Subject: Petrol-electric quadcopter for our 2026 catalogue

Hello,

We sell field equipment to university labs and small survey firms. Battery drones land too soon for their work, so we want a petrol-electric hybrid quadcopter, about 150 a year. The catalogue line is fixed: 1,260 mm between opposite rotors, a 48 V supply giving 2,500 W continuously, and 3 kg of payload. With that payload it should hover for two and a half hours on one filling.

Customers already own instruments on our mounting plates. Under the centre these need two rows of thirteen M4 threads at 10 mm pitch, 160 mm apart; under the nose, two rows of four at the same pitch, 80 mm apart. Either mount may carry the full 3 kg. Leave 250 mm of height under the centre and 200 mm under the nose. Buyers also fit up to three antennas of 200 g, each on four M3 screws on a circle of 15 to 25 mm.

One person moves and sets it up. Without fuel and payload it should weigh no more than 13 kg. With the propellers off it must go into a van bay 1,450 mm long, 550 mm wide and 560 mm high, and apart from the propellers nothing should need a tool to pack it.

It works outdoors near sea level, on summer days up to 40 °C, and lands on rough ground; please allow for 3 g. One switch on the airframe must stop both engine and rotors.

Our aim is a works cost of 7,000 euros. We know you are a light-metal machining and sheet shop, that you cannot laminate carbon, and that this volume pays for one simple mould at most. Labs repair things themselves, so ordinary screws and replaceable parts, please.

Regards,
Product manager, field equipment

**Design reasoning**

**Hover power decides the size**

I start with the weight. I budget 11.1 kg ready to fly without fuel or payload, but my tally of the pieces comes to about 11.7 kg, so I calculate with that. With 4.9 kg of petrol and 3 kg of payload, take-off is 19.6 kg, or 192 N.

Four 762 mm propellers sweep 1.82 m². The ideal hover power is 192^1.5 / √(2 × 1.225 × 1.82) = 1,260 W. With a propeller efficiency of 0.65 to 0.70, 0.82 for motor and speed controller, and 20 W for avionics, the bus must give 2.2 to 2.4 kW. By estimate that is under 2,500 W, but too narrowly to count as shown until the efficiencies are measured. Propellers of 660 mm would need 762/660 times as much, 2.6 to 2.8 kW, and fail. Propellers of 864 mm would help, but neighbouring rotors stand 891 mm apart, which leaves 27 mm between the tips; 762 mm leaves 129 mm. I buy stock 30 x 10.5 inch carbon propellers, balanced, since we cannot make them.

Each rotor turns at about 2,500 rpm and needs 1.7 to 1.9 N m. A direct-drive outrunner rated at 1.8 N m, with 2.85 N m at peak, does this without a reducer. At the pessimistic end it is slightly over its rating until some fuel has burnt.

The generator gives 52 A at 48 V. At 135 rpm/V it takes 0.0707 N m per ampere, so the hardest hover, 50 A, asks 3.5 N m of the crank. A bought 35 cc two-stroke of 2.85 kW at 7,200 rpm gives 3.8 N m. Two 6S packs of 4,000 mAh in series start the engine, cover climbs, and hold 178 Wh: about four minutes of laden hover if the engine stops.

I estimate 1.13 litres per kWh. A 6.5 litre tank then yields 5.8 kWh, and at a mean of 1.9 kW as the fuel burns off, about three hours.

**Where engine, fuel and packs go**

Hanging the power unit under the frame would put its weight low, but from cradle to grille it is 127 mm high. The payload rails have 293 mm below them; 166 mm would remain where 250 mm is asked. So the engine stands behind the frame, the tank lies on top, and the packs hang under the nose to balance the engine.

The frame is two laser-cut aluminium plates, 1.5 mm thick and 46 mm apart, with tabbed webs and standoffs between them. One 3 mm plate weighs the same, but per millimetre of width it has a second moment of 2.25 mm³ against 2 × 1.5 × 23.75² = 1,690 mm³. Sheet needs no tooling, which serves the cost aim.

The one mould goes to the tank. Welded 1.5 mm aluminium would weigh 4.1 kg/m² and have many seams; rotomoulded HDPE, 2.5 mm thick, weighs 2.4 kg/m². Feet and filler neck are turned from HDPE and spin-welded on. The feet sit in wells and the hose fittings are 80 mm up the back slope, so the floor has no hole.

The centre rails are tapped flat bar on 12 mm spacers. The nose threads sit in the bent battery tray as closed standoffs that point down, so a long screw cannot reach a pack.

**Arms that fold sideways**

Rigid arms make the aircraft 980 mm square without propellers, against a bay 550 mm wide. Folding the arms straight down fails: with their motors they reach 491 mm beyond their pins, and the arms' axis is only 338 mm above the ground. I swing them 45° about vertical pins, the front pair forward and the rear pair aft. The packed size is 1,280 x 486 mm.

I allow 83 N for a motor and propeller at full power. At the pins, 447 mm inboard, that is 37 N m, shared by a 6 mm shoulder screw and a hand-turned lock screw 67 mm apart. Disc springs pinch the pivot so that a folded arm stays where it is put. Block and root are milled from 6061 and are symmetrical about the arm's middle plane: turned over, one design serves both hands, so there are four equal pairs instead of two of each.

The arm is a 35 x 1.5 mm tube in 6061. At its cross-bolt holes the nominal stress is 83 N × 428 mm / 1,100 mm³ = 32 MPa, and at their edges up to three times that, 97 MPa. That is well under yield, but the fatigue life there must be worked out with the vibration. I estimate its first bending mode at 44 to 51 Hz. Laden hover is 42 Hz, so a climb passes through it, and propeller balance matters. That can crack an arm in flight: tube and hinge must be stiffened until the mode lies clear above full power, which for 21.5 kg at 40 °C is 42 × √(83/48 × 21.5/19.6 × 313/288) = 60 Hz. The two blades also pulse twice a turn, at 2 × 42 × √(13/19.6) = 68 Hz in dry, unladen hover, so the stiffer arm's vibration must be worked out, then measured, at all rotor speeds.

A 3 g landing puts 577 N on the skids. Each is one 16 x 1.5 mm tube with four bends, held in sockets screwed through the lower plate into the hinge blocks.

**Heat behind the tank**

The generator's steel cup is also the flywheel and carries the fan. A milled shroud leads the air down round the cup into an 80 mm duct, and a sheet cowl and baffle turn it down through 19 cylinder fins. I mill the shroud from a block because a casting would need a second mould. By estimate the head reaches 253 to 263 °C at full output on a 40 to 50 °C day, so a thermistor under the spark plug makes the controller ease the throttle above 240 °C and ask for a landing.

Four rubber mounts carry the unit. The rear blades pass about 24 mm above air cleaner and silencer outlet.

**Wiring, building and mending**

Two 10 AWG wires, soldered at both ends, join the generator board to the power board, so the boards go in as a pair. Arm leads run inside the tubes, with a loop in the frame that the fold draws out. Fuel hoses run from the tank's back slope to the carburettor.

The lower plate comes first, with nuts, standoffs, engine brackets and rails. Arms are built aside with their hinges and screwed on; skids, boards, avionics and webs follow. The upper plate closes the frame, and the hinge-block screws are tightened last, with the lock screws in their nuts to line up the bores. Then come power unit, tank, nose panel, tray and packs, with propellers last. With plugs and hoses off, four M4 screws release the power unit. The nose panel overhangs the tank's front edge, so it comes off first; then, with the hoses off, four M5 screws, reached through 12 mm holes in the lower plate, release the tank.

**Check against the brief**

- Rotor spacing: met, 2 × 630 = 1,260 mm.
- 48 V and 2,500 W: the generator is rated for 52 A × 48 V = 2,496 W, but that takes 3.7 of the engine's 3.8 N m before fan and iron losses, so even near 15 °C it is unproven until the stronger engine has run at it; missed on the hottest days, when the engine cannot drive the full 52 A.
- 3 kg on either mount: hover near sea level at 15 °C takes 2.2 to 2.4 kW by estimate, 2.3 to 2.5 kW with antennas, so a fit within the generator's 2.5 kW isn't shown. On the nose, 3 kg puts the centre of gravity (3 × 194 − 11.7 × 24) / 14.7 = 20 mm forward of the rotors' centre, and fuel adds to that, so the front motors, already at their rating, must be sized for more. Tray and rails are to be worked out and tested for 3 g, 88 N.
- Two and a half hours: about three by estimate as drawn, without reserve; to be tested. At 21.5 kg take-off and 40 °C, hover with half the fuel burnt takes 2.2 to 2.4 kW, which leaves 2.4 to 2.6 hours, so the new engine's fuel use must be measured before the tank's mould is ordered.
- 13 kg: 11.7 kg by tally as drawn, over my own budget. The changes below may use up the rest, so this is not shown until they are weighed. Whether one person can move it and set it up is to be tried.
- Van bay: met, 1,280 x 486 x 507 mm in a bay of 1,450 x 550 x 560 mm, measured to the filler cap's vent.
- Packing without tools: met for the arms. The propellers take sixteen screws.
- Payload threads: met, two rows of thirteen M4 160 mm apart and two of four 80 mm apart, at 10 mm pitch. Height below them is 293 mm and 249 mm, where 250 and 200 mm are asked.
- Antennas: met; slotted seats take circles of 14 to 26 mm, which covers 15 to 25 mm. Three antennas add 0.6 kg, which my take-off mass leaves out.
- 40 °C: missed at full mass. Thin air brings hover to or past the engine's limit, so the customer must take less fuel or payload. A stronger, better-cooled engine must give the 2.9 kW at the bus worked out below, enough for full mass, antennas and the 2,500 W, at 40 °C with its head below 240 °C; generator and fuel use are to be reworked. The boards lie open to dust and damp outdoors and still need a coating.
- 3 g landing: about 100 MPa in the skids' front legs by calculation, if both skids share the load evenly. Missed on rough ground, where one skid or one leg may take it all: the skids reach 338 mm ahead of the rotors' centre and 186 mm behind, so a front leg now bears 0.5 × 186/524 = 18%, and alone would see about 100 / 0.18 = 560 MPa, where 6061-T6 yields near 275. Tube, sockets and socket screws must be made strong enough for that; they and the rest of the load path are to be tested.
- One stop switch: met in function while nothing fails, missed in safe reach; it cuts the supplies of spark, generator bridge and throttle signals. There is no main contactor, so the bus stays live, and a speed controller that hangs could keep its rotor turning: a contactor must be added, or a fault analysis must show that all rotors stop. A hand reaching for the switch passes between blade tips 129 mm apart, so the stop must be made workable from outside the propellers.
- One mould: met, the tank's.
- Ordinary screws and replaceable parts: met for most parts. The soldered board pair, bonded arm tubes and stators, and welded silencer and tank fittings are changed as units.
- 7,000 euros: not costed; shop hours and bought parts must be added up for 150 a year before release. Sheet frame, common hinge parts, bought engine and propellers, and the single mould serve it.

One more weak spot remains: unladen and dry, the centre of gravity lies about 24 mm aft of the rotors' centre, where I would like 20. A centre payload brings it to about 19, and fuel moves it further forward. A heavier engine makes it worse: 0.5 kg more at the crank, 172 mm aft, gives (11.7 × 24 + 0.5 × 172) / 12.2 = 30 mm, so the layout must be balanced anew.

**Shaking arms, weak legs, hot engine**

None of these four changes, to arms, skids, engine and stop, is in the model that follows yet, and all four hold up its release. Together they may add 1.3 kg at most, to stay within 13 kg. With that and the antennas take-off is 21.5 kg, and hover at 40 °C takes 2.7 to 2.9 kW and 1.9 to 2.1 N m per rotor, so engine, generator, rotor motors and skids must be sized for that mass. The model still has the old generator, rotor motors and layout, not yet resized or balanced anew.

design.py (build123d, millimetres) builds the pieces and their assembly, and ends with product, the parts list, where each made piece names the folder of its shop programs. Its other words: bodies: what moves as one, the first standing still; joins: how the copies of a body hold; joints: a tree, each at 0 in the pose drawn; stops: copies that meet at the end of a range; loops: pins that close a linkage; cables: drawn only; order: each copy with the way it comes from, and how far; show: about six seconds of the product at work; comes_out: pulls right out; carries: the load of its use; yearly: how many are made in a year; spec: the ratings, loads, sizes and flows of such a product; drives: what moves each axis; tools: tool points with their payload; balances: it walks, flies, swims or balances. Part 1 of 4:

FILE: design.py
"""Gasoline-electric hybrid quadcopter with folding arms. The nose points to -y."""

import functools
import math

from build123d import *


# ---------------------------------------------------------------- layout
ROTOR_R, ARM_Z = 630, 338
ARM_ANGLES = (315, 45, 135, 225)  # front left, rear left, rear right, front right
ARM_HANDS = (-1, 1, -1, 1)  # the way an arm folds, and the way its rotor turns: 1 is anticlockwise
BLADE_ANGLES = (44, -48, 44, -53)
FOLD = 45
LEAD_IN = 0.5
CLEAR = {2.5: 2.9, 3: 3.4, 4: 4.5, 5: 5.5, 6: 6.6}  # clearance holes
BLIND = {3: 8, 4: 7.5}  # depth of blind threads
CLINCH = {3: (4.2, 6.3, 1.5), 4: (5.4, 7.9, 2), 5: (6.4, 8.7, 2)}  # press nuts: shank, body, height

# ---------------------------------------------------------------- centre frame
SHEET = 1.5
FRAME_H = 46
FLOOR_Z, ROOF_Z = ARM_Z - FRAME_H / 2, ARM_Z + FRAME_H / 2  # the plates' inner faces
BELLY_Z, DECK_Z = FLOOR_Z - SHEET, ROOF_Z + SHEET  # their outer faces
DECK_OUTLINE = [(52, -218), (168, -102), (168, 102), (104, 166)]
DECK_CORNER_R, DECK_NOSE_Y = 8, -248
ENGINE_BAY_W, ENGINE_BAY_Y = 100, 118
HATCH_AT, HATCH = (0, -45), (104, 230)
ENGINE_WINDOW_Y, ENGINE_WINDOW = 117, (44, 74)  # in the lower plate, for a hand at the generator's plug
DECK_WINDOW_AT, DECK_WINDOW = (118, -8), (40, 44)
TAB_W, TAB_PLAY = 12, 0.2  # the webs' tabs
SIDE_WEB_X, SIDE_WEB_L = 163, 172
FRONT_WEB_U, FRONT_WEB_V, FRONT_WEB_L = 186, 75, 72
NOSE_WEB_Y, NOSE_WEB_L = -213, 92
REAR_WEB_AT, REAR_WEB_L = (69, 112), 54
STANDOFF_D, STANDOFF_THREAD = 6, 9
STANDOFF_SPOTS = [(42, -202), (150, -42), (70, -8)]  # each on both sides
WEB_GROMMET, NOSE_GROMMET, NOSE_GROMMET_Z = (18, 22), (8, 12), 10  # bore, and hole in the web
OUTRIGGER_T = 2  # nose plate and antenna tabs
NOSE_OUTLINE, NOSE_TIP_R = [(48, -220), (50, -258), (23, -355)], 20
NOSE_BOLT_SPOTS = [(34, -227), (34, -241)]
NOSE_SEAT_Y, NOSE_SLOT_Y, NOSE_LEAD_Y = -324, -296, -253
ANTENNA_Y, ANTENNA_SEAT_X, ANTENNA_TAB = -3, 189, (142, 209, 38)  # from x, to x, width
ANTENNA_BOLT_X, ANTENNA_BOLT_PITCH = 151, 22
RAIL, RAIL_X, RAIL_SCREW_Y = (10, 156, 8), 80, 72  # centre payload mount: rows 160 apart, 13 x M4 at 10
RAIL_HOLES, PAYLOAD_PITCH = 13, 10
RAIL_SPACER = (4.3, 10, 12)  # bore, outside, length: a payload hangs clear of the heat sink
RAIL_Z = BELLY_Z - RAIL_SPACER[2]

# ---------------------------------------------------------------- hinge: u runs out along the arm, v toward the side it folds to
JOINT_U, PIN_U, PIVOT_V, LOCK_V = 176, 183, 27, -40
BLOCK_BACK_U, BLOCK_WALL, BLOCK_FLANGE = 156, 5, 6
BLOCK_SCREW_U, BLOCK_SCREW_VS = 163, (-36, -7, 22)
PIVOT_LUG_R, LOCK_LUG_R, LUG_BLEND_R, CORNER_R = 7, 8, 6.5, 5.5
PIN_D, PIN_L, EAR_BORE = 6, 45, 6.03
PIN_PLAY, PIN_HEAD, PIN_THREAD_L, PIVOT_HOLE_D = 0.02, (10, 4.5), 9.5, 12.6  # the pin is a shoulder screw, ISO 7379
DISC_SPRING, DISC_SPRING_SET = (5.2, 12, 0.6, 0.35), 0.25  # bore, outside, thickness, cone; a nested pair presses with 1000 N
EAR_H, WASHER_T, END_PLAY = 24, 1.6, 0.1
ROOT_BACK_U = JOINT_U + END_PLAY  # the play lets the lock screw find its bores
EAR_R = PIN_U - ROOT_BACK_U
PIVOT_FORK, LOCK_FORK = EAR_H + 2 * WASHER_T, EAR_H + 4 * END_PLAY  # the pivot's nut pinches the fork until folding takes 2 N m
HINGE_WAY_D, BLOCK_HOLE_V, BLOCK_HOLE_D = 24, -26, 16
SLEEVE_D, SLEEVE_FLATS, SLEEVE_END_U, ROOT_WAY_D = 39, 38, 212, 29
CROSS_BOLT_U = 202
LOCK_HEAD_D, LOCK_HEAD_H, LOCK_SHANK_D, LOCK_SHANK_L, LOCK_L = 16, 8, 5.95, 47.5, 54.5
LOCK_RELIEF_D, LOCK_RELIEF_L, LOCK_PITCH = 3.8, 1.6, 0.8
FRICTION_WASHER, LOCK_LIFT = (6.6, 12, 2), 1.6  # the head squeezes it by a fifth

# ---------------------------------------------------------------- arm
TUBE_D, TUBE_WALL = 35, 1.5
TUBE_START_U, TUBE_END_U, TUBE_SEAT_D = 180, 656, 35.1
TUBE_WAY_U, TUBE_WAY_D, INDEX_HOLE_D = 524, 15, 3.1
ESC, ESC_U, ESC_W = (66, 36, 19), 546, 21  # size, middle, and underside above the tube's axis
ESC_PHASE_VS, ESC_PHASE_W, ESC_SOCKET = (-6, 0, 6), 9, (5, 4)  # the motor's leads plug into three bullet sockets: diameter, length
SADDLE, SADDLE_U, STRAP_W, STRAP_T = (72, 28, 9), -5, 20, 1  # the saddle stands out inboard of the controller
LINER_D, LINER_BORE, LINER_W = 14.4, 12, 13  # it keeps the leads off the edge of the tube's hole, and passes their XT30 plug
CLAMP_T, CLAMP_W, CLAMP_TOP, CLAMP_SKIRT, CLAMP_PITCH = 8, 42, 36, 5, 42
CLAMP_EAR_W, CLAMP_EAR_END, CLAMP_SLIT, PINCH_W = 15, 28, 2, -23.5
CLAMP_WINDOW, CLAMP_WINDOW_W, CLAMP_SCREW_PITCH = (18, 11, 3.5), 26.5, 28
MOTOR_PLATE = (52, 42, 3)

# ---------------------------------------------------------------- motor, with z from its foot
MOTOR_W = CLAMP_TOP + MOTOR_PLATE[2]
MOTOR_D, MOTOR_FOOT_D, MOTOR_FOOT_H, MOTOR_PCD = 89, 42, 7, 32
MOTOR_DISC_D, MOTOR_DISC_TOP, MOTOR_BASE_H = 86, 9.5, 24
MOTOR_VENT = (32, 40, 60, 4, 3.5)  # inner and outer radius, angle, count, corner radius
COLUMN_D, CARRIER_BORE, CARRIER_D, CARRIER_SHOULDER_D = 26, 52, 55.95, 60
STATOR_D, STATOR_BORE, STATOR_Z, STATOR_H, STATOR_SLOTS = 81, 56, 14, 10, 36
MOTOR_BEARING, MOTOR_SPACER_L, MOTOR_LIP_D = (12, 21, 5), 12, 19
OUTER_SPACER, INNER_SPACER = (18.5, 20.9), (12.2, 14.8)  # bore, outside
RING_Z, RING_TOP, RING_BORE, MAGNET_BORE, MAGNETS = 12, 30, 85.6, 81.8, 42
BELL_SPIGOT_D, BELL_UNDER, BELL_RIM_TOP, BELL_CROWN = 85.5, 28, 31.5, 33.5
BELL_VENT = (19, 40.5, 4, 10)  # inner and outer radius, spoke width, count
HUB_D, HUB_NOSE_D, PROP_SEAT = 30, 14.8, 53
SHAFT_D, SHAFT_PRESS_D, SHAFT_PRESS_L, SHAFT_HEAD, SHAFT_SHORT = 12, 12.04, 14, (16, 2), 0.5
SPIGOT_D, SPIGOT_H, SHAFT_HOLLOW, SHAFT_THREAD = 9.98, 8, (7, 42), 11
END_WASHER = (14.8, 3)

# ---------------------------------------------------------------- propeller: a stock 30 x 10.5 inch of pressed carbon, sold balanced
# radius, leading edge (y, z), trailing edge (y, z), thickness, place of the crest along the chord
BLADE = [(0, (21, 2), (-21, 2), 4.5, 0.5), (16, (20, 2), (-20, 2), 4.5, 0.5), (36, (19, 4), (-18, -1), 4.8, 0.4),
         (60, (23, 8), (-23, -8), 5, 0.35), (88, (27, 10), (-31, -13), 5, 0.3), (120, (29, 10), (-37, -13), 4.8, 0.3),
         (160, (30, 9), (-34, -8), 4.5, 0.3), (205, (30, 8), (-28, -4), 4, 0.3), (250, (29, 7), (-23, -2), 3.5, 0.3),
         (295, (27, 6), (-19, -0.5), 3, 0.3), (335, (24, 5), (-16, 0), 2.6, 0.3), (362, (19, 4), (-14, 0), 2.2, 0.3),
         (381, (12, 3), (-12, 0.5), 1.8, 0.3)]
BLADE_EDGE = 0.8  # blunt edges
PROP_HUB_D, PROP_HUB_H, PROP_BORE, PROP_PCD = 30, 7, 10, 23
PROP_CAP_D, PROP_CAP_T = 32, 2

# ---------------------------------------------------------------- skids
SKID_D, SKID_WALL, SKID_BEND_R, SKID_X = 16, 1.5, 40, 235
SKID_FRONT_Y, SKID_REAR_Y, SKID_HOLE_D = -338, 186, 4.2
SOCKET_TURN, KNEE_REACH = 15, (98, 67)  # from the arm's line toward the nose; front and rear
SOCKET_BACK, SOCKET_FRONT, SOCKET_W, SOCKET_DROP, SOCKET_BORE = -22, 11, 38, 11, 16.1
SKID_END_X, SKID_BOLT_X = -20, -11  # in the socket
SOCKET_V, SOCKET_SCREW_R = sum(BLOCK_SCREW_VS[:2]) / 2, (BLOCK_SCREW_VS[1] - BLOCK_SCREW_VS[0]) / 2  # a socket hangs on two screws of a hinge block
SKID_Z = BELLY_Z - SOCKET_DROP

# ---------------------------------------------------------------- tank, 6.5 litres, with z from its floor
TANK_LIFT = 3
TANK_Z = DECK_Z + TANK_LIFT
TANK_WALL, TANK_EDGE_R, TANK_DRAFT, TANK_SKIRT = 2.5, 6, 3, 16
TANK_HALF, RIDGE_HALF, RIDGE_H = 162, 50, 116
TANK_BACK = ((114, 0), (112, 50))
TANK_CORNER = ((162, 72), (122, 114))  # room for the rear lock screws
SHOULDER_LINE = [(112, 38), (52, 92), (-20, 92), (-160, 64)]
RIDGE_LINE = [(112, 78), (72, RIDGE_H), (-60, RIDGE_H), (-203, 61), (-248, 14), (-249, 0)]
CHEEK, CHEEK_LEAN = ((126, -102), (162, -62)), 29
JAW, JAW_LEAN, JAW_SIDE, JAW_SIDE_LEAN = ((50, -208), (118, -136)), 34, ((118, -136), (126, -100)), 8
TANK_SCREW_SPOTS, TANK_ACCESS_D = [(130, 38), (80, -116)], 12
FOOT_D, FOOT_H, FOOT_WELL_D, FOOT_WELL_DRAFT = 20, 12, 24, 12  # the feet are welded into wells, so the floor has no hole
FOOT_INSERT, FOOT_HOLE_L = (6, 8), 10  # brass, M5: diameter, length
TANK_RIB, TANK_RIB_AT = (220, 26, 5), (38, -35)  # they stiffen the floor, and the pickup slides between them
TANK_PAD, TANK_PAD_AT = (14, 170, 4), (86, -5)  # squeezed to the tank's lift
BARB_XS, BARB_Z, BARB_HOLE_D = (64, 80), 80, 6.2  # high on the shoulder's back slope
BARB_FLANGE, BARB_SHANK_L, BARB_TAIL = (12, 2), 8, 8  # a bulkhead fitting, M6, with its flange inside
BARB_SEAL_T, BARB_SEAL_GAP = 1, 0.8  # as cut, and squeezed
FUEL_PICKUP_Y = -60  # the middle of the floor
VENT_D, GROMMET_HOLE_D, GROMMET_D, GROMMET_LIP = 5, 8, 8.7, 1.5  # for the cap's vent: its wall is squeezed by a fifth
FILLER_Y, NECK_FLANGE, NECK_SPIGOT, NECK_BORE = 17, (43, 3), (29.9, 4), 25
NECK_THREAD, NECK_PITCH, NECK_H, NECK_RELIEF, FILLER_HOLE_D = 36, 2, 18.5, (33, 3.15), 30
CAP_D, CAP_H, CAP_FLUTES, CAP_FLUTE_D, CAP_FLUTE_DEPTH = 45, 19, 8, 12, 1.2
CAP_ROOF, CAP_RELIEF, CAP_GASKET_T, CAP_GAP = TANK_WALL, (36.6, 4.15), 2, 1.6  # the gasket is squeezed by a fifth
PANEL_W, PANEL_L, PANEL_T, PANEL_LEAN, PANEL_FOOT = 52, 40, 10, 28, (-268, 4, 15)  # foot: front y, height, depth
PANEL_SCREW_X, METER_AT, METER, KEY_AT, KEY_D = 19, (-6, 27), (26, 13, 8), (17, 27), 7
PANEL_TOE = (40, 8, 2)
PANEL_SEAM = (13, 1.6, 0.6)  # place up the face, width and depth: as fine as the printer draws it
SHIELD_AT, SHIELD, SHIELD_FOOT, SHIELD_NECK, SHIELD_BOLT_PITCH = (-72, 119), (70, 30, 1), (36, 18), 8, 20

# ---------------------------------------------------------------- batteries and electronics
PACK, PACK_X, PACK_Y, PACK_PAD = (44, 138, 43), 22.5, -147, (88, 130, 4)
TRAY_HALF, TRAY_DEPTH, TRAY_FLANGE_X, TRAY_WALL_Y, TRAY_TONGUE_W = 49, 53.5, 70, (-195, -90), 96
TRAY_NOSE_Y = PACK_Y - PACK[1] / 2  # the walls slant down to the floor's front edge, and carry the front payload mount
TRAY_SCREW_SPOTS = [(62, -185), (62, -110)]
FRONT_MOUNT_X, FRONT_MOUNT_Y, FRONT_MOUNT_HOLES = 40, -194, 4  # front payload mount: rows 80 apart, 4 x M4 at 10
PAYLOAD_NUT = (7.1, 12, 9)  # closed standoffs that point down, away from the packs: diameter, length, thread
PAYLOAD_NUT_HEAD = (7.9, 0.5)  # clinching sinks it flush; it is drawn on the sheet
TRAY_SLOT, TRAY_SLOT_Y, TRAY_SLOT_PITCH = (6, 56), -130, 14
TRAY_Z = BELLY_Z - TRAY_DEPTH
BOARD_T, BOARD_POST_L, BOARD_MARGIN, BOARD_CORNER_R = 1.6, 8, 4.5, 3
BOARD_Z = BELLY_Z + BOARD_POST_L
POWER_BOARD, POWER_BOARD_Y = (104, 70), -65
ARM_SOCKET_YS, PACK_WIRE_XS, PACK_WIRE_Y, WIRE_HOLE_D = (-13, 13), (14, 24), 22, 4.4  # 10 AWG tails are soldered in before a board is fitted
PACK_SOCKET_AT, PACK_SOCKET, PACK_SOCKET_DROP, PACK_POLE_PITCH = (116, -54), (13, 24, 18), 3, 12  # Amass AS150U, mouth down
PACK_SOCKET_FLANGE, PACK_SOCKET_SCREWS = (15, 40, 5), 33
STOP_AT, STOP_HOLE_D = (-146, -3), 6.2  # under the frame's edge, midway between two rotors
STOP_CASE, STOP_BUSH_L, STOP_LEVER_L = (13, 8, 14), 8, 18
CONTROL_BOARD, CONTROL_BOARD_Y = (104, 62), 42
PHASE_XS, PHASE_Y, PHASE_PLUG = (-9, 0, 9), 27, (28, 16, 10)  # the generator's lying three-pole plug
SIGNAL_SOCKET_AT, AVIONICS_SOCKET_Y, THERMISTOR_SOCKET_AT = (47, 10), -29, (34, 24)
STOP_SOCKET_AT, LINK_SOCKET_ATS = (-20, 30), ((20, 30), (31, -26.5))  # the link's sockets: on the power board, on the generator board
HEAD_SOCKET_AT = (47, 19)  # for the cylinder head's thermistor
XT30_PITCH = 5  # pole spacing of the Amass XT30 plugs
ARM_SOCKET_X = 37.9  # the pins of the lying plugs, whose mouths are at the board's edges
BUS_WIRE_AT = (4.5, -18)  # on the generator board; the two bus wires are soldered into both boards, which are fitted as a pair
SINK, SINK_Y, SINK_FINS, SINK_FIN, SINK_FIN_PITCH, SINK_SCREW_X = (60, 30, 5.3), 48, 7, (1.6, 9), 6, 25.5
THERMAL_PAD_T = 1.5  # squeezed to 1.2
FLIGHT_BOX, FLIGHT_Y, FLIGHT_PAD = (84, 44, 16), -160, (16, 16, 6)
RADIO, RADIO_AT, SATNAV, SATNAV_AT = (34, 48, 14), (112, -8), (34, 48, 10), (-112, -8)
IGNITION, IGNITION_AT = (30, 50, 22), (-76, 36)

# ---------------------------------------------------------------- power unit, from the point where crank and cylinder axes meet
CRANK_Y, CYLINDER_Z = 172, 385
BRACKET_X, BRACKET_T, BRACKET_Y, BRACKET_ARM_H = 36, 8, (78, 116, 128, 250), 18
BRACKET_SCREW_YS, BRACKET_TAIL_SCREW_Y, MOUNT_YS = (85, 108), 157, (140, 240)
MOUNT_D, MOUNT_H, MOUNT_STUD = 15, 15, 10
CRADLE_W, CRADLE_Y, CRADLE_T = 90, (131, 249), 3
BORE, THROW, ROD_L = 40, 14, 52  # 35 cc
CASE_R, CASE_LOW, CASE_TOP, CASE_BOLTS, CASE_FACE = 31, -34, 30, 47, 34
MAIN_BEARING, MAIN_BEARING_Z, SEAL, SEAL_Z = (12, 28, 8), 14.5, (12, 22, 5), 23.5
SEAL_FREE = (11, 22.3)  # lip and rim before fitting
HEAD_Y, PORT_X, EXHAUST_Y, INTAKE_Y, EXHAUST_BOLTS, CARB_BOLTS = 100, 34, 52, 54, 38, 31
HEAD_RING, HEAD_PROBE = (10.2, 16, 1), (4, 12, 24)  # the thermistor's copper ring is the spark plug's washer; its sleeve: diameter, from, to
IMPULSE_AT, IMPULSE_D, IMPULSE_X = (-7, -8.5), 3, 22  # beside the throat; the crankcase's pulse works the fuel pump
BARREL_D, FIN_W, FIN_Z, FIN_T, FIN_YS = 47, 78, (-29, 34), 1, range(44, HEAD_Y, 3)
CASE_REGISTER, GEN_PILOT = (27.98, 2.5), (28, 3)  # diameter, height: they centre the stator on the crankshaft
GEN_BASE_T, GEN_BASE_BACK_Y, GEN_LEAD_SLOT, GEN_LEAD_Y = 4, 42, (23, 9), -35
GEN_SHOULDER_D, GEN_SEAT_D, GEN_BASE_BORE = 34, 29.95, 16
GEN_STATOR_D, GEN_STATOR_BORE, GEN_STATOR_Z, GEN_STATOR_H, GEN_SLOTS, GEN_MAGNETS = 78, 30, 41, 16, 18, 20
CUP_D, CUP_BORE, CUP_Z, CUP_ROOF, CUP_TOP, CUP_HUB_D, CUP_HUB_TOP = 89, 84, 39, 62, 65, 24, 75
CRANK_TOP = 82.5
TAPER_D, TAPER, KEY, KEY_Z, KEYWAY_TO = 12, 1 / 5, (3, 3, 8), 68, 7  # the crankshaft's taper drives, the key times the spark
TRIGGER, TRIGGER_HOLE_D, SPARK_ADVANCE = (4, 2), 4.1, 28  # the ignition's magnet
FAN_D, FAN_DISC_T, FAN_H, FAN_VANES, FAN_VANE, FAN_PCD = 84, 1.5, 14, 12, (16, 2), 36
FAN_HOLES, FAN_HOLE_D, FAN_HOLE_PCD = 6, 9, 40  # through fan and cup: they draw air through the stator
SHROUD_AT, SHROUD_BORE, SHROUD_WALL = (-5, 3), 108, 1.5  # off centre, so that the fan's room widens clockwise toward the snout
SHROUD_D = SHROUD_BORE + 2 * SHROUD_WALL
SHROUD_RIM, SHROUD_EYE, SHROUD_SCREWS, SHROUD_BLEND_R, SNOUT_Y = 81.5, 66, (100, 58), 8.5, 60
POST_R, POST_D, POST_TOP, PICKUP_Z, PICKUP_D, PICKUP_HOLE_D, PICKUP_GAP = 47.5, 7.5, 88, 46, 6, 6.3, 1
PICKUP_X = SHROUD_AT[0] - SHROUD_D / 2
GRILLE_T, GRILLE_HUB_D, GRILLE_HOLE_D, GRILLE_PITCH, GRILLE_ARM_W = 2, 58, 12, 18, 7
DUCT_W, DUCT_TAIL_Y, DUCT_R = 80, 102, 25  # inside the snout, and the baffle that turns the air down through the fins
COWL_T, COWL_TOP, COWL_Y, COWL_SCREW_YS, BAFFLE_Z = 1, 52, SNOUT_Y + 0.3, (70, 90), -20
EXHAUST_NOTCH, INTAKE_NOTCH, PLUG_NOTCH = (70, 27), (75.5, 13), (24, 12)  # in the baffle: to y, or width, and up to z
SILENCER_X, SILENCER_D, SILENCER_WALL = -76, 45, 1.5
SILENCER_ZS, SILENCER_TIP_D, SILENCER_BAFFLE_Z = (-88, -63, -22, 24), 32, -55  # bottom, two seams, top
INLET_D, INLET_ANGLE, OUTLET_D, OUTLET_Z, OUTLET_END_X, PIPE_INSIDE = 20, 37, 25, 7, -124, 16
STAY_AT, STAY_W, STAY_T = (-44, 94), 16, 3  # it ties the silencer to the cradle
EXHAUST_FLANGE, EXHAUST_GASKET_T, EXHAUST_GAP = (28, 50, 3), 1, 0.8  # the gasket is squeezed by a fifth
FLANGE_X = -PORT_X - EXHAUST_GAP - EXHAUST_FLANGE[2]
SILENCER_Y = EXHAUST_Y + (FLANGE_X - SILENCER_X) * math.tan(math.radians(INLET_ANGLE))
INLET_L = (FLANGE_X - SILENCER_X) / math.cos(math.radians(INLET_ANGLE)) - PIPE_INSIDE
HEAT_SPACER_L, CARB_L, CARB_H, VENTURI_D, CARB_FACE = 21, 36, 32, 13, (41, 24)
GASKET_T, GASKET_GAP = 0.6, 0.5  # as cut, and squeezed
BRACKET_PLATE_X, BRACKET_PLATE_T = PORT_X + HEAT_SPACER_L + 2 * GASKET_GAP, 3
CARB_X = BRACKET_PLATE_X + BRACKET_PLATE_T + GASKET_GAP
THROTTLE_X = CARB_X + CARB_L / 2
FILTER, FILTER_X, FILTER_AT, FILTER_LID = (92, 44, 30), 100, (43, -1), 22  # length, height, depth; middle (y, z)
LINK_L, LINK_W, LINK_T, LEVER_L, LEVER_TOP, IDLE_ANGLE, THROTTLE_TRAVEL = 56, 8, 2, 14, 19.5, -37.5, 75
LINK_SLEEVE, LINK_EYE_D = (2.6, 3.5, 2.4), 3.7  # bore, outside, length
SERVO, SERVO_OFFSET, SERVO_HOLES, SERVO_SEAT_Z, SERVO_SHELF, SERVO_LEG_Z = (32, 15, 29), 8, 40, 4, (35, 48), -18
NUT_PLATE = (48, 22, 3)  # under the servo's shelf

UP = (Align.CENTER, Align.CENTER, Align.MIN)
DOWN = (Align.CENTER, Align.CENTER, Align.MAX)


# ================================================================ places
def both_sides(spots):
    return [(side * x, y) for x, y in spots for side in (1, -1)]


def whole(half):
    """A symmetric outline from its right half."""
    return [*half, *[(-x, y) for x, y in reversed(half)]]


def polar(r, angle):
    return r * math.cos(math.radians(angle)), r * math.sin(math.radians(angle))


def grid(dx, dy):
    return [(x * dx / 2, y * dy / 2) for x in (1, -1) for y in (1, -1)]


def ring_of(r, count, start=0):
    return [polar(r, start + k * 360 / count) for k in range(count)]


def point(place, x=0, y=0, z=0):
    return tuple((place * Pos(x, y, z)).position)


def way(place, x=0, y=0, z=0):
    return tuple((place * Pos(x, y, z)).position - place.position)


FLIP = Rot(180, 0, 0)
ALONG_X, ALONG_Y = Plane.YZ.location, Rot(-90, 0, 0)  # these turn a piece's z onto x or y
ARMS = [Pos(0, 0, ARM_Z) * Rot(0, 0, angle) for angle in ARM_ANGLES]
HINGES = [arm * FLIP if hand < 0 else arm for arm, hand in zip(ARMS, ARM_HANDS)]  # turned over, one hinge serves both hands
MOTORS = [arm * Pos(ROTOR_R, 0, MOTOR_W) for arm in ARMS]
ROTORS = [Pos(motor.position) * Rot(0, 0, angle) for motor, angle in zip(MOTORS, BLADE_ANGLES)]
CLAMPS = [arm * Pos(ROTOR_R + side * CLAMP_PITCH / 2, 0, 0) for arm in ARMS for side in (-1, 1)]
PIVOT_SPOTS = [point(hinge, PIN_U, PIVOT_V)[:2] for hinge in HINGES]
LOCK_SPOTS = [point(hinge, PIN_U, LOCK_V)[:2] for hinge in HINGES]
BLOCK_SCREW_SPOTS = [point(hinge, BLOCK_SCREW_U, v)[:2] for hinge in HINGES for v in BLOCK_SCREW_VS]
SOCKETS = [Pos(*point(HINGES[i], BLOCK_SCREW_U, SOCKET_V)[:2], SKID_Z) * Rot(0, 0, ARM_ANGLES[i] - side * SOCKET_TURN) for i, side in ((0, 1), (1, 1), (3, -1), (2, -1))]
SOCKET_SCREW_SPOTS = [point(hinge, BLOCK_SCREW_U, v)[:2] for hinge in HINGES for v in BLOCK_SCREW_VS[:2]]
SOCKET_HOLE_SPOTS = [polar(SOCKET_SCREW_R, across + hand * SOCKET_TURN) for across in (90, -90) for hand in (1, -1)]  # one pair for the left skid, one for the right
UPRIGHT = Rot(90, 0, 0) * Pos(0, 0, -SHEET / 2)
SIDE_WEBS = [Pos(x, ANTENNA_Y, ARM_Z) * Rot(0, 0, 90) for x in (SIDE_WEB_X, -SIDE_WEB_X)]
FRONT_WEBS = [ARMS[i] * Pos(FRONT_WEB_U, ARM_HANDS[i] * FRONT_WEB_V, 0) * Rot(0, 0, 90 * ARM_HANDS[i]) for i in (0, 3)]
REAR_WEBS = [Pos(x, y, ARM_Z) for x, y in both_sides([REAR_WEB_AT])]
NOSE_WEB = Pos(0, NOSE_WEB_Y, ARM_Z)
ANTENNA_BOLT_SPOTS = both_sides([(ANTENNA_BOLT_X, ANTENNA_Y + side * ANTENNA_BOLT_PITCH / 2) for side in (1, -1)])
SHIELD_BOLT_SPOTS = [(SHIELD_AT[0] + side * SHIELD_BOLT_PITCH / 2, SHIELD_AT[1] + SHIELD_FOOT[1] - 6) for side in (1, -1)]
BRACKET_TOP_SPOTS = both_sides([(BRACKET_X, y) for y in BRACKET_SCREW_YS])
BRACKET_LOW_SPOTS = BRACKET_TOP_SPOTS + both_sides([(BRACKET_X, BRACKET_TAIL_SCREW_Y)])
MOUNT_SPOTS = both_sides([(BRACKET_X, y) for y in MOUNT_YS])
RAIL_SCREW_SPOTS = grid(2 * RAIL_X, 2 * RAIL_SCREW_Y)
SINK_SCREW_SPOTS = both_sides([(SINK_SCREW_X, SINK_Y)])
FRONT_MOUNT_SPOTS = both_sides([(FRONT_MOUNT_X, FRONT_MOUNT_Y + (k - (FRONT_MOUNT_HOLES - 1) / 2) * PAYLOAD_PITCH) for k in range(FRONT_MOUNT_HOLES)])
PANEL_SCREW_SPOTS = both_sides([(PANEL_SCREW_X, PANEL_FOOT[0] + PANEL_FOOT[2] / 2 + 1)])
TOE_SCREW_SPOT = (0, PANEL_FOOT[0] - PANEL_TOE[1] / 2)
PACK_SOCKET_SCREW_SPOTS = both_sides([(PACK_SOCKET_AT[0], PACK_SOCKET_AT[1] + end * PACK_SOCKET_SCREWS / 2) for end in (1, -1)])
PANEL_FACE = Pos(0, PANEL_FOOT[0], PANEL_FOOT[1]) * Rot(90 - PANEL_LEAN, 0, 0)
ENGINE = Pos(0, CRANK_Y, CYLINDER_Z)
WRIST_Y = math.sqrt(ROD_L**2 - THROW**2)
LEVER_TIP = polar(LEVER_L, IDLE_ANGLE)
THROTTLE = ENGINE * Pos(THROTTLE_X, INTAKE_Y, 0)
SERVO_SHAFT = THROTTLE * Pos(0, LINK_L, 0)
SERVO_SEAT = (THROTTLE_X - BRACKET_PLATE_X, LINK_L - SERVO_OFFSET)
SHROUD_FOOT, POST_SPOTS = CASE_TOP + GEN_BASE_T, ring_of(POST_R, 6, 30)
SHROUD_SCREW_SPOTS = [(SHROUD_AT[0] + x, SHROUD_AT[1] + y) for x, y in grid(*SHROUD_SCREWS)]
GRILLE_SCREW_SPOTS, PROP_SCREW_SPOTS, MOTOR_SCREW_SPOTS = POST_SPOTS[::2], ring_of(PROP_PCD / 2, 4, 45), ring_of(MOTOR_PCD / 2, 4, 45)
FAN_SCREW_SPOTS, FAN_HOLE_SPOTS = ring_of(FAN_PCD / 2, 3), ring_of(FAN_HOLE_PCD / 2, FAN_HOLES, 180 / FAN_HOLES)
FILLER = Pos(0, FILLER_Y, TANK_Z + RIDGE_H)
CAP = FILLER * Pos(0, 0, NECK_H + CAP_GAP + CAP_ROOF - CAP_H)
TRIGGER_ANGLE = 90 - SPARK_ADVANCE  # from the crank pin: turning clockwise, the magnet passes the pickup before top dead centre


def from_above(spots, z):
    return [Pos(x, y, z) for x, y in spots]


def from_below(spots, z):
    return [Pos(x, y, z) * FLIP for x, y in spots]


def board_holes(size):
    return grid(size[0] - 2 * BOARD_MARGIN, size[1] - 2 * BOARD_MARGIN)


BOARD_POST_SPOTS = [(x, y + middle) for size, middle in ((POWER_BOARD, POWER_BOARD_Y), (CONTROL_BOARD, CONTROL_BOARD_Y)) for x, y in board_holes(size)]


def tab_offsets(length):
    return [(side * (length / 2 - TAB_W), 0) for side in (1, -1)]


def barb_places():
    """On the back slope of the tank's shoulder, with z pointing out of it."""
    (y0, z0), (y1, z1) = SHOULDER_LINE[:2]
    return [Plane(origin=(x, y0 + (y1 - y0) * (BARB_Z - z0) / (z1 - z0), BARB_Z), x_dir=(1, 0, 0), z_dir=(0, z1 - z0, y0 - y1)).location for x in BARB_XS]


def skid_path(side):
    """The corners of a skid's centre line, from the front socket to the rear one."""
    front, rear = SOCKETS[:2] if side > 0 else SOCKETS[2:]
    return [point(front, SKID_END_X), point(front, KNEE_REACH[0]), (side * SKID_X, SKID_FRONT_Y, SKID_D / 2),
            (side * SKID_X, SKID_REAR_Y, SKID_D / 2), point(rear, KNEE_REACH[1]), point(rear, SKID_END_X)]


def taper_r(z):
    return (TAPER_D - TAPER * (z - CUP_ROOF)) / 2


# ================================================================ sketches that several pieces share
def circles(spots, d):
    with BuildSketch(mode=Mode.PRIVATE) as sketch:
        with Locations(*spots):
            Circle(d / 2)
    return sketch.sketch


def tie_bar(start, end, width):
    """A bar with round ends about these two points."""
    a, b = Vector(start), Vector(end)
    with BuildSketch(mode=Mode.PRIVATE) as sketch:
        with Locations((a + b) / 2):
            SlotCenterToCenter((b - a).length, width, rotation=math.degrees(math.atan2(b.Y - a.Y, b.X - a.X)))
    return sketch.sketch


def rims(builder, d):
    return builder.edges().filter_by(GeomType.CIRCLE).filter_by(lambda edge: abs(2 * edge.radius - d) < 0.001)


def half_section(points):
    """A turned profile (radius, z), to revolve about z."""
    with BuildSketch(Plane.XZ, mode=Mode.PRIVATE) as sketch:
        Polygon(*points, align=None)
    return sketch.sketch


def sectors(inner, outer, angle, count, corner):
    with BuildSketch(mode=Mode.PRIVATE) as one:
        Circle(outer)
        Circle(inner, mode=Mode.SUBTRACT)
        Polygon((0, 0), polar(2 * outer, -angle / 2), polar(2 * outer, angle / 2), align=None, mode=Mode.INTERSECT)
        fillet(one.vertices(), corner)
    with BuildSketch(mode=Mode.PRIVATE) as sketch:
        with PolarLocations(0, count):
            add(one.sketch)
    return sketch.sketch


def antenna_seat(reach):
    """Crossed slots for the four M3 screws of an antenna foot."""
    with BuildSketch(mode=Mode.PRIVATE) as sketch:
        with PolarLocations((reach + 5) / 2, 4, 45):
            SlotOverall(reach - 5, CLEAR[3])
    return sketch.sketch


def folded(points, thickness):
    """The section of a sheet that is bent along this centre line, with an inside radius of one thickness."""
    with BuildSketch(mode=Mode.PRIVATE) as sketch:
        with BuildLine() as line:
            FilletPolyline(*points, radius=1.5 * thickness)
        trace(line.edges(), thickness)
    return sketch.sketch


# ================================================================ centre frame
def frame_holes():
    """What both plates have: slots for the webs, and holes for hinge blocks, pivots and standoffs."""
    webs = [*[(w, SIDE_WEB_L) for w in SIDE_WEBS], *[(w, FRONT_WEB_L) for w in FRONT_WEBS], *[(w, REAR_WEB_L) for w in REAR_WEBS], (NOSE_WEB, NOSE_WEB_L)]
    with BuildSketch(mode=Mode.PRIVATE) as sketch:
        with Locations(*[Pos(0, 0, -ARM_Z) * web * Pos(x, y) for web, length in webs for x, y in tab_offsets(length)]):
            Rectangle(TAB_W + TAB_PLAY, SHEET + TAB_PLAY)
        add(circles(BLOCK_SCREW_SPOTS, CLEAR[4]))
        add(circles(PIVOT_SPOTS, PIVOT_HOLE_D))
        add(circles(both_sides(STANDOFF_SPOTS), CLEAR[3]))
    return sketch.sketch


def make_lower_plate():
    with BuildPart() as plate:
        with BuildSketch() as plan:
            Polygon(*whole(DECK_OUTLINE), align=None)
            fillet(plan.vertices(), DECK_CORNER_R)
            add(frame_holes(), mode=Mode.SUBTRACT)
            add(circles(BRACKET_LOW_SPOTS + RAIL_SCREW_SPOTS, CLEAR[4]), mode=Mode.SUBTRACT)
            add(circles(SINK_SCREW_SPOTS + PACK_SOCKET_SCREW_SPOTS, CLEAR[3]), mode=Mode.SUBTRACT)
            add(circles([STOP_AT], STOP_HOLE_D), mode=Mode.SUBTRACT)
            for size, spots in ((3, BOARD_POST_SPOTS), (4, both_sides(TRAY_SCREW_SPOTS)), (5, LOCK_SPOTS)):
                add(circles(spots, CLINCH[size][0]), mode=Mode.SUBTRACT)
            add(circles(both_sides(TANK_SCREW_SPOTS) + MOUNT_SPOTS[:2], TANK_ACCESS_D), mode=Mode.SUBTRACT)
            with Locations((0, SINK_Y)):
                RectangleRounded(SINK_FINS * SINK_FIN_PITCH, SINK[1] + 2, 1, mode=Mode.SUBTRACT)
            with Locations(*both_sides([PACK_SOCKET_AT])):
                RectangleRounded(PACK_SOCKET[0] + 0.4, PACK_SOCKET[1] + 0.4, 3, mode=Mode.SUBTRACT)
            with Locations((0, ENGINE_WINDOW_Y)):
                RectangleRounded(*ENGINE_WINDOW, DECK_CORNER_R, mode=Mode.SUBTRACT)
        extrude(amount=SHEET)
    return plate.part


def make_upper_plate():
    with BuildPart() as plate:
        with BuildSketch() as plan:
            tail_y = DECK_OUTLINE[-1][1]
            Polygon(*whole([(RIDGE_HALF - 2, DECK_NOSE_Y), *DECK_OUTLINE, (ENGINE_BAY_W / 2, tail_y), (ENGINE_BAY_W / 2, ENGINE_BAY_Y)]), align=None)
            fillet(plan.vertices(), DECK_CORNER_R)
            add(frame_holes(), mode=Mode.SUBTRACT)
            add(circles(BRACKET_TOP_SPOTS, CLEAR[4]), mode=Mode.SUBTRACT)
            add(circles(both_sides(NOSE_BOLT_SPOTS) + ANTENNA_BOLT_SPOTS + SHIELD_BOLT_SPOTS, CLEAR[3]), mode=Mode.SUBTRACT)
            add(circles(both_sides(TANK_SCREW_SPOTS), CLEAR[5]), mode=Mode.SUBTRACT)
            add(circles(LOCK_SPOTS, CLEAR[6]), mode=Mode.SUBTRACT)
            with Locations(HATCH_AT):
                RectangleRounded(*HATCH, 25, mode=Mode.SUBTRACT)
            with Locations(*both_sides([DECK_WINDOW_AT])):
                RectangleRounded(*DECK_WINDOW, DECK_CORNER_R, mode=Mode.SUBTRACT)
        extrude(amount=SHEET)
    return plate.part


def web_blank(length):
    with BuildSketch(mode=Mode.PRIVATE) as sketch:
        Rectangle(length, FRAME_H)
        with Locations(*tab_offsets(length)):
            Rectangle(TAB_W, FRAME_H + 2 * SHEET)
    return sketch.sketch


def make_side_web():
    with BuildPart() as web:
        with BuildSketch():
            add(web_blank(SIDE_WEB_L))
            with Locations((0, FRAME_H / 2)):
                Rectangle(ANTENNA_TAB[2] + 1, 2 * (OUTRIGGER_T + TAB_PLAY), mode=Mode.SUBTRACT)
        extrude(amount=SHEET)
    return web.part


def make_front_web():
    with BuildPart() as web:
        with BuildSketch():
            add(web_blank(FRONT_WEB_L))
            with Locations((FRONT_WEB_L / 2 - 9, 0)):
                SlotOverall(22, 5, rotation=90, mode=Mode.SUBTRACT)
        extrude(amount=SHEET)
    return web.part


def make_nose_web():
    with BuildPart() as web:
        with BuildSketch():
            add(web_blank(NOSE_WEB_L))
            with Locations((0, NOSE_GROMMET_Z)):
                Circle(NOSE_GROMMET[1] / 2, mode=Mode.SUBTRACT)  # for the panel's leads
        extrude(amount=SHEET)
    return web.part


def make_rear_web():
    with BuildPart() as web:
        with BuildSketch():
            add(web_blank(REAR_WEB_L))
            Circle(WEB_GROMMET[1] / 2, mode=Mode.SUBTRACT)  # for the engine's leads
        extrude(amount=SHEET)
    return web.part


def make_standoff():
    with BuildPart() as post:
        Cylinder(STANDOFF_D / 2, FRAME_H, align=UP)
        for face in (Plane.XY.offset(FRAME_H), Plane(origin=(0, 0, 0), z_dir=(0, 0, -1))):
            with Locations(face):
                Hole(1.5, STANDOFF_THREAD)
    return post.part


def make_nose_plate():
    with BuildPart() as plate:
        with BuildSketch() as plan:
            Polygon(*whole(NOSE_OUTLINE), align=None)
            fillet(plan.vertices().group_by(Axis.Y)[-1], 3)
            fillet(plan.vertices().filter_by_position(Axis.Y, NOSE_OUTLINE[2][1] - 1, NOSE_OUTLINE[1][1] + 1), NOSE_TIP_R)
            with Locations((0, NOSE_SEAT_Y)):
                add(antenna_seat(19), mode=Mode.SUBTRACT)
            with Locations((0, NOSE_SLOT_Y)):
                SlotOverall(18, 7, rotation=90, mode=Mode.SUBTRACT)
            add(circles(both_sides(NOSE_BOLT_SPOTS) + PANEL_SCREW_SPOTS + [TOE_SCREW_SPOT], CLEAR[3]), mode=Mode.SUBTRACT)
            add(circles([(0, NOSE_LEAD_Y)], 9), mode=Mode.SUBTRACT)
        extrude(amount=OUTRIGGER_T)
    return plate.part


def make_antenna_tab():
    start, end, width = ANTENNA_TAB
    with BuildPart() as tab:
        with BuildSketch() as plan:
            with Locations(((start + end) / 2, 0)):
                Rectangle(end - start, width)
            fillet(plan.vertices().group_by(Axis.X)[-1], 14)
            fillet(plan.vertices().group_by(Axis.X)[0], 3)
            with Locations((ANTENNA_SEAT_X, 0)):
                add(antenna_seat(15), mode=Mode.SUBTRACT)
            add(circles([(ANTENNA_BOLT_X, side * ANTENNA_BOLT_PITCH / 2) for side in (1, -1)], CLEAR[3]), mode=Mode.SUBTRACT)
        extrude(amount=OUTRIGGER_T)
    return tab.part


def rail_holes():
    return [(0, (k - (RAIL_HOLES - 1) / 2) * PAYLOAD_PITCH) for k in range(RAIL_HOLES)] + [(0, side * RAIL_SCREW_Y) for side in (1, -1)]


def make_payload_rail():
    with BuildPart() as rail:
        Box(*RAIL, align=DOWN)
        with Locations(*rail_holes()):
            Hole(2)
    return rail.part


# ================================================================ hinge and arm
def make_hinge_block():
    low, high = LOCK_V - LOCK_LUG_R, PIVOT_V + PIVOT_LUG_R
    with BuildPart() as block:
        with BuildSketch() as plan:
            with Locations((BLOCK_BACK_U, low)):
                Rectangle(JOINT_U - BLOCK_BACK_U, high - low, align=Align.MIN)
            for v, r in ((PIVOT_V, PIVOT_LUG_R), (LOCK_V, LOCK_LUG_R)):
                with Locations((JOINT_U, v)):
                    SlotCenterToCenter(2 * (PIN_U - JOINT_U), 2 * r)
            fillet(plan.vertices().filter_by(lambda p: abs(p.X - JOINT_U) < 0.01 and low + 1 < p.Y < high - 1), LUG_BLEND_R)
            fillet(plan.vertices().group_by(Axis.X)[0], CORNER_R)
        extrude(amount=FRAME_H / 2, both=True)
        with Locations((JOINT_U, PIVOT_V, 0)):
            Box(20, 2 * PIVOT_V, PIVOT_FORK, align=(Align.MIN, Align.CENTER, Align.CENTER), mode=Mode.SUBTRACT)
        with Locations((JOINT_U, LOCK_V, 0)):
            Box(20, -2 * LOCK_V, LOCK_FORK, align=(Align.MIN, Align.CENTER, Align.CENTER), mode=Mode.SUBTRACT)
        with Locations((JOINT_U - BLOCK_WALL, 0, 0)):
            Box(20, 120, FRAME_H - 2 * BLOCK_FLANGE, align=(Align.MAX, Align.CENTER, Align.CENTER), mode=Mode.SUBTRACT)
        with Locations(*[turn * Pos(PIN_U, side * v, FRAME_H / 2) for turn, side in ((Pos(), 1), (FLIP, -1)) for v in (PIVOT_V, LOCK_V)]):
            CounterSinkHole(PIN_D / 2, PIN_D / 2 + LEAD_IN, counter_sink_angle=90)
        with Locations(*[(BLOCK_SCREW_U, v) for v in BLOCK_SCREW_VS]):
            Hole(2)
        for v, d in ((0, HINGE_WAY_D), (BLOCK_HOLE_V, BLOCK_HOLE_D)):
            with Locations(Plane.YZ.offset(JOINT_U) * Pos(v, 0)):
                Hole(d / 2, BLOCK_WALL)
        chamfer(rims(block, HINGE_WAY_D), 2 * LEAD_IN)
    return block.part


def sleeve_section():
    with BuildSketch(mode=Mode.PRIVATE) as sketch:
        Circle(SLEEVE_D / 2)
        Rectangle(SLEEVE_D + 1, SLEEVE_FLATS, mode=Mode.INTERSECT)
    return sketch.sketch


def root_section():
    """Sleeve and ears as seen along the arm, before the ears' ends are shaped."""
    with BuildSketch(mode=Mode.PRIVATE) as sketch:
        add(sleeve_section())
        with Locations(((PIVOT_V + LOCK_V) / 2, 0)):
            Rectangle(PIVOT_V - LOCK_V + 3 * EAR_R, EAR_H)
        fillet(sketch.vertices().filter_by(lambda p: abs(abs(p.Y) - EAR_H / 2) < 0.01 and abs(p.X) < SLEEVE_D / 2), CORNER_R)
    return sketch.sketch


def ear_plan():
    """The ears from above: the square heel beyond the pivot meets the block when the arm is folded."""
    with BuildSketch(mode=Mode.PRIVATE) as sketch:
        with Locations((PIN_U, (PIVOT_V + LOCK_V) / 2)):
            SlotCenterToCenter(PIVOT_V - LOCK_V, 2 * EAR_R, rotation=90)
        with Locations((PIN_U, PIVOT_V)):
            Rectangle(EAR_R, EAR_R, rotation=90 - FOLD, align=Align.MIN)
    return sketch.sketch


def make_arm_root():
    with BuildPart() as root:
        extrude(Plane.YZ.offset(ROOT_BACK_U) * root_section(), 2 * EAR_R)
        extrude(ear_plan(), SLEEVE_D, both=True, mode=Mode.INTERSECT)
        extrude(Plane.YZ.offset(ROOT_BACK_U) * sleeve_section(), SLEEVE_END_U - ROOT_BACK_U)
        with Locations(Plane.YZ.offset(SLEEVE_END_U)):
            CounterBoreHole(ROOT_WAY_D / 2, TUBE_SEAT_D / 2, SLEEVE_END_U - TUBE_START_U)
        chamfer(rims(root, TUBE_SEAT_D).sort_by(Axis.X)[-1], LEAD_IN)
        with Locations((PIN_U, PIVOT_V), (PIN_U, LOCK_V)):
            Hole(EAR_BORE / 2)
        chamfer(rims(root, EAR_BORE), LEAD_IN)
        with Locations((CROSS_BOLT_U, 0)):
            Hole(CLEAR[3] / 2)
    return root.part

def lock_screw_profile():
    head, shank, relief = LOCK_HEAD_D / 2, LOCK_SHANK_D / 2, LOCK_RELIEF_D / 2
    return [(0, LOCK_HEAD_H), (head - 1, LOCK_HEAD_H), (head, LOCK_HEAD_H - 1), (head, 0), (shank, 0), (shank, 0.4 - LOCK_SHANK_L), (shank - 0.4, -LOCK_SHANK_L),
            (relief, -LOCK_SHANK_L), (relief, -LOCK_SHANK_L - LOCK_RELIEF_L), (2.5, -LOCK_SHANK_L - LOCK_RELIEF_L), (2.5, 0.5 - LOCK_L), (2, -LOCK_L), (0, -LOCK_L)]


def make_lock_screw():
    with BuildPart() as screw:
        revolve(half_section(lock_screw_profile()), Axis.Z)
    return screw.part


def make_friction_washer():
    with BuildPart() as washer:
        Cylinder(FRICTION_WASHER[1] / 2, FRICTION_WASHER[2], align=UP)
        Hole(FRICTION_WASHER[0] / 2)
    return washer.part


def make_arm_tube():
    with BuildPart() as tube:
        with BuildSketch(Plane.YZ.offset(TUBE_START_U)):
            Circle(TUBE_D / 2)
            Circle(TUBE_D / 2 - TUBE_WALL, mode=Mode.SUBTRACT)
        extrude(amount=TUBE_END_U - TUBE_START_U)
        with Locations((CROSS_BOLT_U, 0)):
            Hole(CLEAR[3] / 2)
        with Locations((TUBE_WAY_U, 0, TUBE_D / 2)):
            Hole(TUBE_WAY_D / 2, TUBE_D / 4)
        with Locations(Pos(ROTOR_R - CLAMP_PITCH / 2, TUBE_D / 2, 0) * ALONG_Y):
            Hole(INDEX_HOLE_D / 2, TUBE_D / 4)  # for the screw that keeps the motor upright
    return tube.part


def clamp_outline():
    with BuildSketch(mode=Mode.PRIVATE) as sketch:
        Polygon(*whole([(CLAMP_EAR_W / 2, -CLAMP_EAR_END), (CLAMP_EAR_W / 2, -19), (CLAMP_W / 2 - 3, -13), (CLAMP_W / 2, -CLAMP_SKIRT), (CLAMP_W / 2, CLAMP_TOP)]), align=None)
        fillet(sketch.vertices().filter_by_position(Axis.Y, -14, -12), 10)
        fillet(sketch.vertices().filter_by_position(Axis.Y, -19.1, -18.9), 3.5)
        fillet(sketch.vertices().group_by(Axis.Y)[0] + sketch.vertices().group_by(Axis.Y)[-1], 1)
    return sketch.sketch


def make_motor_clamp():
    with BuildPart() as clamp:
        with BuildSketch(Plane.YZ):
            add(clamp_outline())
            Circle(TUBE_D / 2, mode=Mode.SUBTRACT)
            Rectangle(CLAMP_SLIT, CLAMP_EAR_END, align=(Align.CENTER, Align.MAX), mode=Mode.SUBTRACT)
            with Locations((0, CLAMP_WINDOW_W)):
                RectangleRounded(*CLAMP_WINDOW, mode=Mode.SUBTRACT)
        extrude(amount=CLAMP_T / 2, both=True)
        with Locations(Plane.YZ.offset(CLAMP_T / 2), Plane.ZY.offset(CLAMP_T / 2)):
            CounterSinkHole(TUBE_D / 2, TUBE_D / 2 + LEAD_IN, 1, 90)
        with Locations(*[(0, side * CLAMP_SCREW_PITCH / 2, CLAMP_TOP) for side in (1, -1)]):
            Hole(1.5, BLIND[3])
        with Locations(Pos(0, CLAMP_EAR_W / 2, PINCH_W) * ALONG_Y):
            CounterBoreHole(1.5, CLEAR[3] / 2, CLAMP_EAR_W / 2, CLAMP_EAR_W)
        with Locations(Pos(0, CLAMP_W / 2, 0) * ALONG_Y):
            Hole(1.5, CLAMP_W / 4)
    return clamp.part


def make_motor_plate():
    with BuildPart() as plate:
        with BuildSketch():
            RectangleRounded(*MOTOR_PLATE[:2], 4)
            Circle(MOTOR_LIP_D / 2, mode=Mode.SUBTRACT)
            add(circles(MOTOR_SCREW_SPOTS, CLEAR[4]), mode=Mode.SUBTRACT)
            add(circles(grid(CLAMP_PITCH, CLAMP_SCREW_PITCH), CLEAR[3]), mode=Mode.SUBTRACT)
        extrude(amount=-MOTOR_PLATE[2])
    return plate.part


def make_controller_saddle():
    with BuildPart() as saddle:
        with BuildSketch(Plane.XY.offset(ESC_W)):
            with Locations((SADDLE_U, 0)):
                RectangleRounded(*SADDLE[:2], 3)
        extrude(amount=-SADDLE[2])
        Cylinder(TUBE_D / 2, 2 * SADDLE[0], rotation=(0, 90, 0), mode=Mode.SUBTRACT)
        with Locations((TUBE_WAY_U - ESC_U, 0, ESC_W)):
            Cylinder(LINER_D / 2, ESC_W - LINER_W, align=DOWN)
            Hole(LINER_BORE / 2)
    return saddle.part


# ================================================================ motor and propeller
def motor_base_profile():
    seat, deep = MOTOR_BEARING[1] / 2, 2 * MOTOR_BEARING[2] + MOTOR_SPACER_L
    return [(seat + 0.3, 0), (MOTOR_FOOT_D / 2, 0), (MOTOR_FOOT_D / 2, MOTOR_FOOT_H), (MOTOR_DISC_D / 2, MOTOR_FOOT_H), (MOTOR_DISC_D / 2, MOTOR_DISC_TOP),
            (CARRIER_SHOULDER_D / 2, MOTOR_DISC_TOP), (CARRIER_SHOULDER_D / 2, STATOR_Z), (CARRIER_D / 2, STATOR_Z), (CARRIER_D / 2, MOTOR_BASE_H - 0.5),
            (CARRIER_D / 2 - 0.5, MOTOR_BASE_H), (MOTOR_LIP_D / 2, MOTOR_BASE_H), (MOTOR_LIP_D / 2, deep), (seat, deep), (seat, 0.3)]


def make_motor_base():
    with BuildPart() as base:
        revolve(half_section(motor_base_profile()), Axis.Z)
        with BuildSketch(Plane.XY.offset(MOTOR_DISC_TOP)):
            Circle(CARRIER_BORE / 2)
            Circle(COLUMN_D / 2, mode=Mode.SUBTRACT)
        extrude(amount=MOTOR_BASE_H, mode=Mode.SUBTRACT)
        extrude(sectors(*MOTOR_VENT), MOTOR_DISC_TOP, mode=Mode.SUBTRACT)
        with Locations(*MOTOR_SCREW_SPOTS):
            Hole(2)
    return base.part


def bearing_spacer(bore, outside):
    with BuildPart() as spacer:
        Cylinder(outside / 2, MOTOR_SPACER_L, align=UP)
        Hole(bore / 2)
    return spacer.part


def make_outer_spacer():
    return bearing_spacer(*OUTER_SPACER)


def make_inner_spacer():
    return bearing_spacer(*INNER_SPACER)


def bell_profile():
    nose, head = 2 * MOTOR_BEARING[2] + MOTOR_SPACER_L, PROP_SEAT - SHAFT_HEAD[1]
    return [(SHAFT_D / 2, nose), (HUB_NOSE_D / 2, nose), (HUB_NOSE_D / 2, BELL_UNDER), (BELL_SPIGOT_D / 2 - 0.4, BELL_UNDER), (BELL_SPIGOT_D / 2, BELL_UNDER + 0.4),
            (BELL_SPIGOT_D / 2, RING_TOP), (MOTOR_D / 2, RING_TOP), (MOTOR_D / 2, BELL_RIM_TOP - 0.5), (MOTOR_D / 2 - 0.5, BELL_RIM_TOP), (HUB_D / 2, BELL_CROWN),
            (HUB_D / 2, PROP_SEAT), (SHAFT_HEAD[0] / 2 + 0.1, PROP_SEAT), (SHAFT_HEAD[0] / 2 + 0.1, head), (SHAFT_D / 2 + 0.5, head), (SHAFT_D / 2, head - 0.5)]


def bell_windows():
    inner, outer, spoke, count = BELL_VENT
    with BuildSketch(mode=Mode.PRIVATE) as sketch:
        Circle(outer)
        Circle(inner, mode=Mode.SUBTRACT)
        with PolarLocations(outer / 2, count, 180 / count):
            Rectangle(outer + 2, spoke, mode=Mode.SUBTRACT)
        fillet(sketch.vertices(), 3.2)
    return sketch.sketch


def make_motor_bell():
    with BuildPart() as bell:
        revolve(half_section(bell_profile()), Axis.Z)
        extrude(bell_windows(), PROP_SEAT, mode=Mode.SUBTRACT)
        with Locations((0, 0, PROP_SEAT)):
            with Locations(*PROP_SCREW_SPOTS):
                Hole(1.5, BLIND[3])
    return bell.part


def shaft_profile():
    head, r = PROP_SEAT - SHAFT_HEAD[1], SHAFT_D / 2
    return [(0, SHAFT_SHORT), (r - 0.5, SHAFT_SHORT), (r, SHAFT_SHORT + 0.5), (r, head - SHAFT_PRESS_L - 1), (SHAFT_PRESS_D / 2, head - SHAFT_PRESS_L), (SHAFT_PRESS_D / 2, head),
            (SHAFT_HEAD[0] / 2, head), (SHAFT_HEAD[0] / 2, PROP_SEAT - 0.1), (SPIGOT_D / 2, PROP_SEAT - 0.1), (SPIGOT_D / 2, PROP_SEAT + SPIGOT_H - 0.5),
            (SPIGOT_D / 2 - 0.5, PROP_SEAT + SPIGOT_H), (0, PROP_SEAT + SPIGOT_H)]


def make_motor_shaft():
    with BuildPart() as shaft:
        revolve(half_section(shaft_profile()), Axis.Z)
        with Locations((0, 0, PROP_SEAT + SPIGOT_H)):
            Hole(SHAFT_HOLLOW[0] / 2, SHAFT_HOLLOW[1])
        with Locations(Pos(0, 0, SHAFT_SHORT) * FLIP):
            Hole(2.5, SHAFT_THREAD)
    return shaft.part


def make_end_washer():
    with BuildPart() as washer:
        Cylinder(END_WASHER[0] / 2, END_WASHER[1], align=DOWN)
        Hole(CLEAR[5] / 2)
    return washer.part


def blade_rows(hand):
    """Both blades from tip to tip: x, the two edges (y, z) with the lower y first, thickness, crest."""
    rows = []
    for side, stations in ((-1, BLADE[:0:-1]), (1, BLADE)):
        for r, lead, trail, thickness, crest in stations:
            a, b = [(side * hand * y, z) for y, z in (lead, trail)]
            rows.append((side * r, a, b, thickness, crest) if a < b else (side * r, b, a, thickness, 1 - crest))
    return rows


def blade_section(x, first, second, thickness, crest):
    """A flat-bottomed aerofoil."""
    a, b, steps = Vector(x, *first), Vector(x, *second), [0, 0.12, 0.3, 0.5, 0.7, 0.88, 1]
    fullness = [1 - ((s - crest) / (crest if s < crest else 1 - crest)) ** 2 for s in steps]
    back = [a + (b - a) * s + Vector(0, 0, BLADE_EDGE + (thickness - BLADE_EDGE) * f) for s, f in zip(steps, fullness)]
    return Face(Wire([Edge.make_spline(back, parameters=steps), Edge.make_line(back[-1], b), Edge.make_line(b, a), Edge.make_line(a, back[0])]))


def propeller(hand):
    with BuildPart() as prop:
        loft([blade_section(*row) for row in blade_rows(hand)])
        Cylinder(PROP_HUB_D / 2, PROP_HUB_H, align=UP)
        Hole(PROP_BORE / 2)
        with Locations(*PROP_SCREW_SPOTS):
            Hole(CLEAR[3] / 2)
    return prop.part


def make_propeller_cw():
    return propeller(-1)


def make_propeller_ccw():
    return propeller(1)


def make_propeller_cap():
    with BuildPart() as cap:
        with BuildSketch():
            Circle(PROP_CAP_D / 2)
            Circle(PROP_BORE / 2 + 0.1, mode=Mode.SUBTRACT)
            add(circles(PROP_SCREW_SPOTS, CLEAR[3]), mode=Mode.SUBTRACT)
        extrude(amount=PROP_CAP_T)
    return cap.part
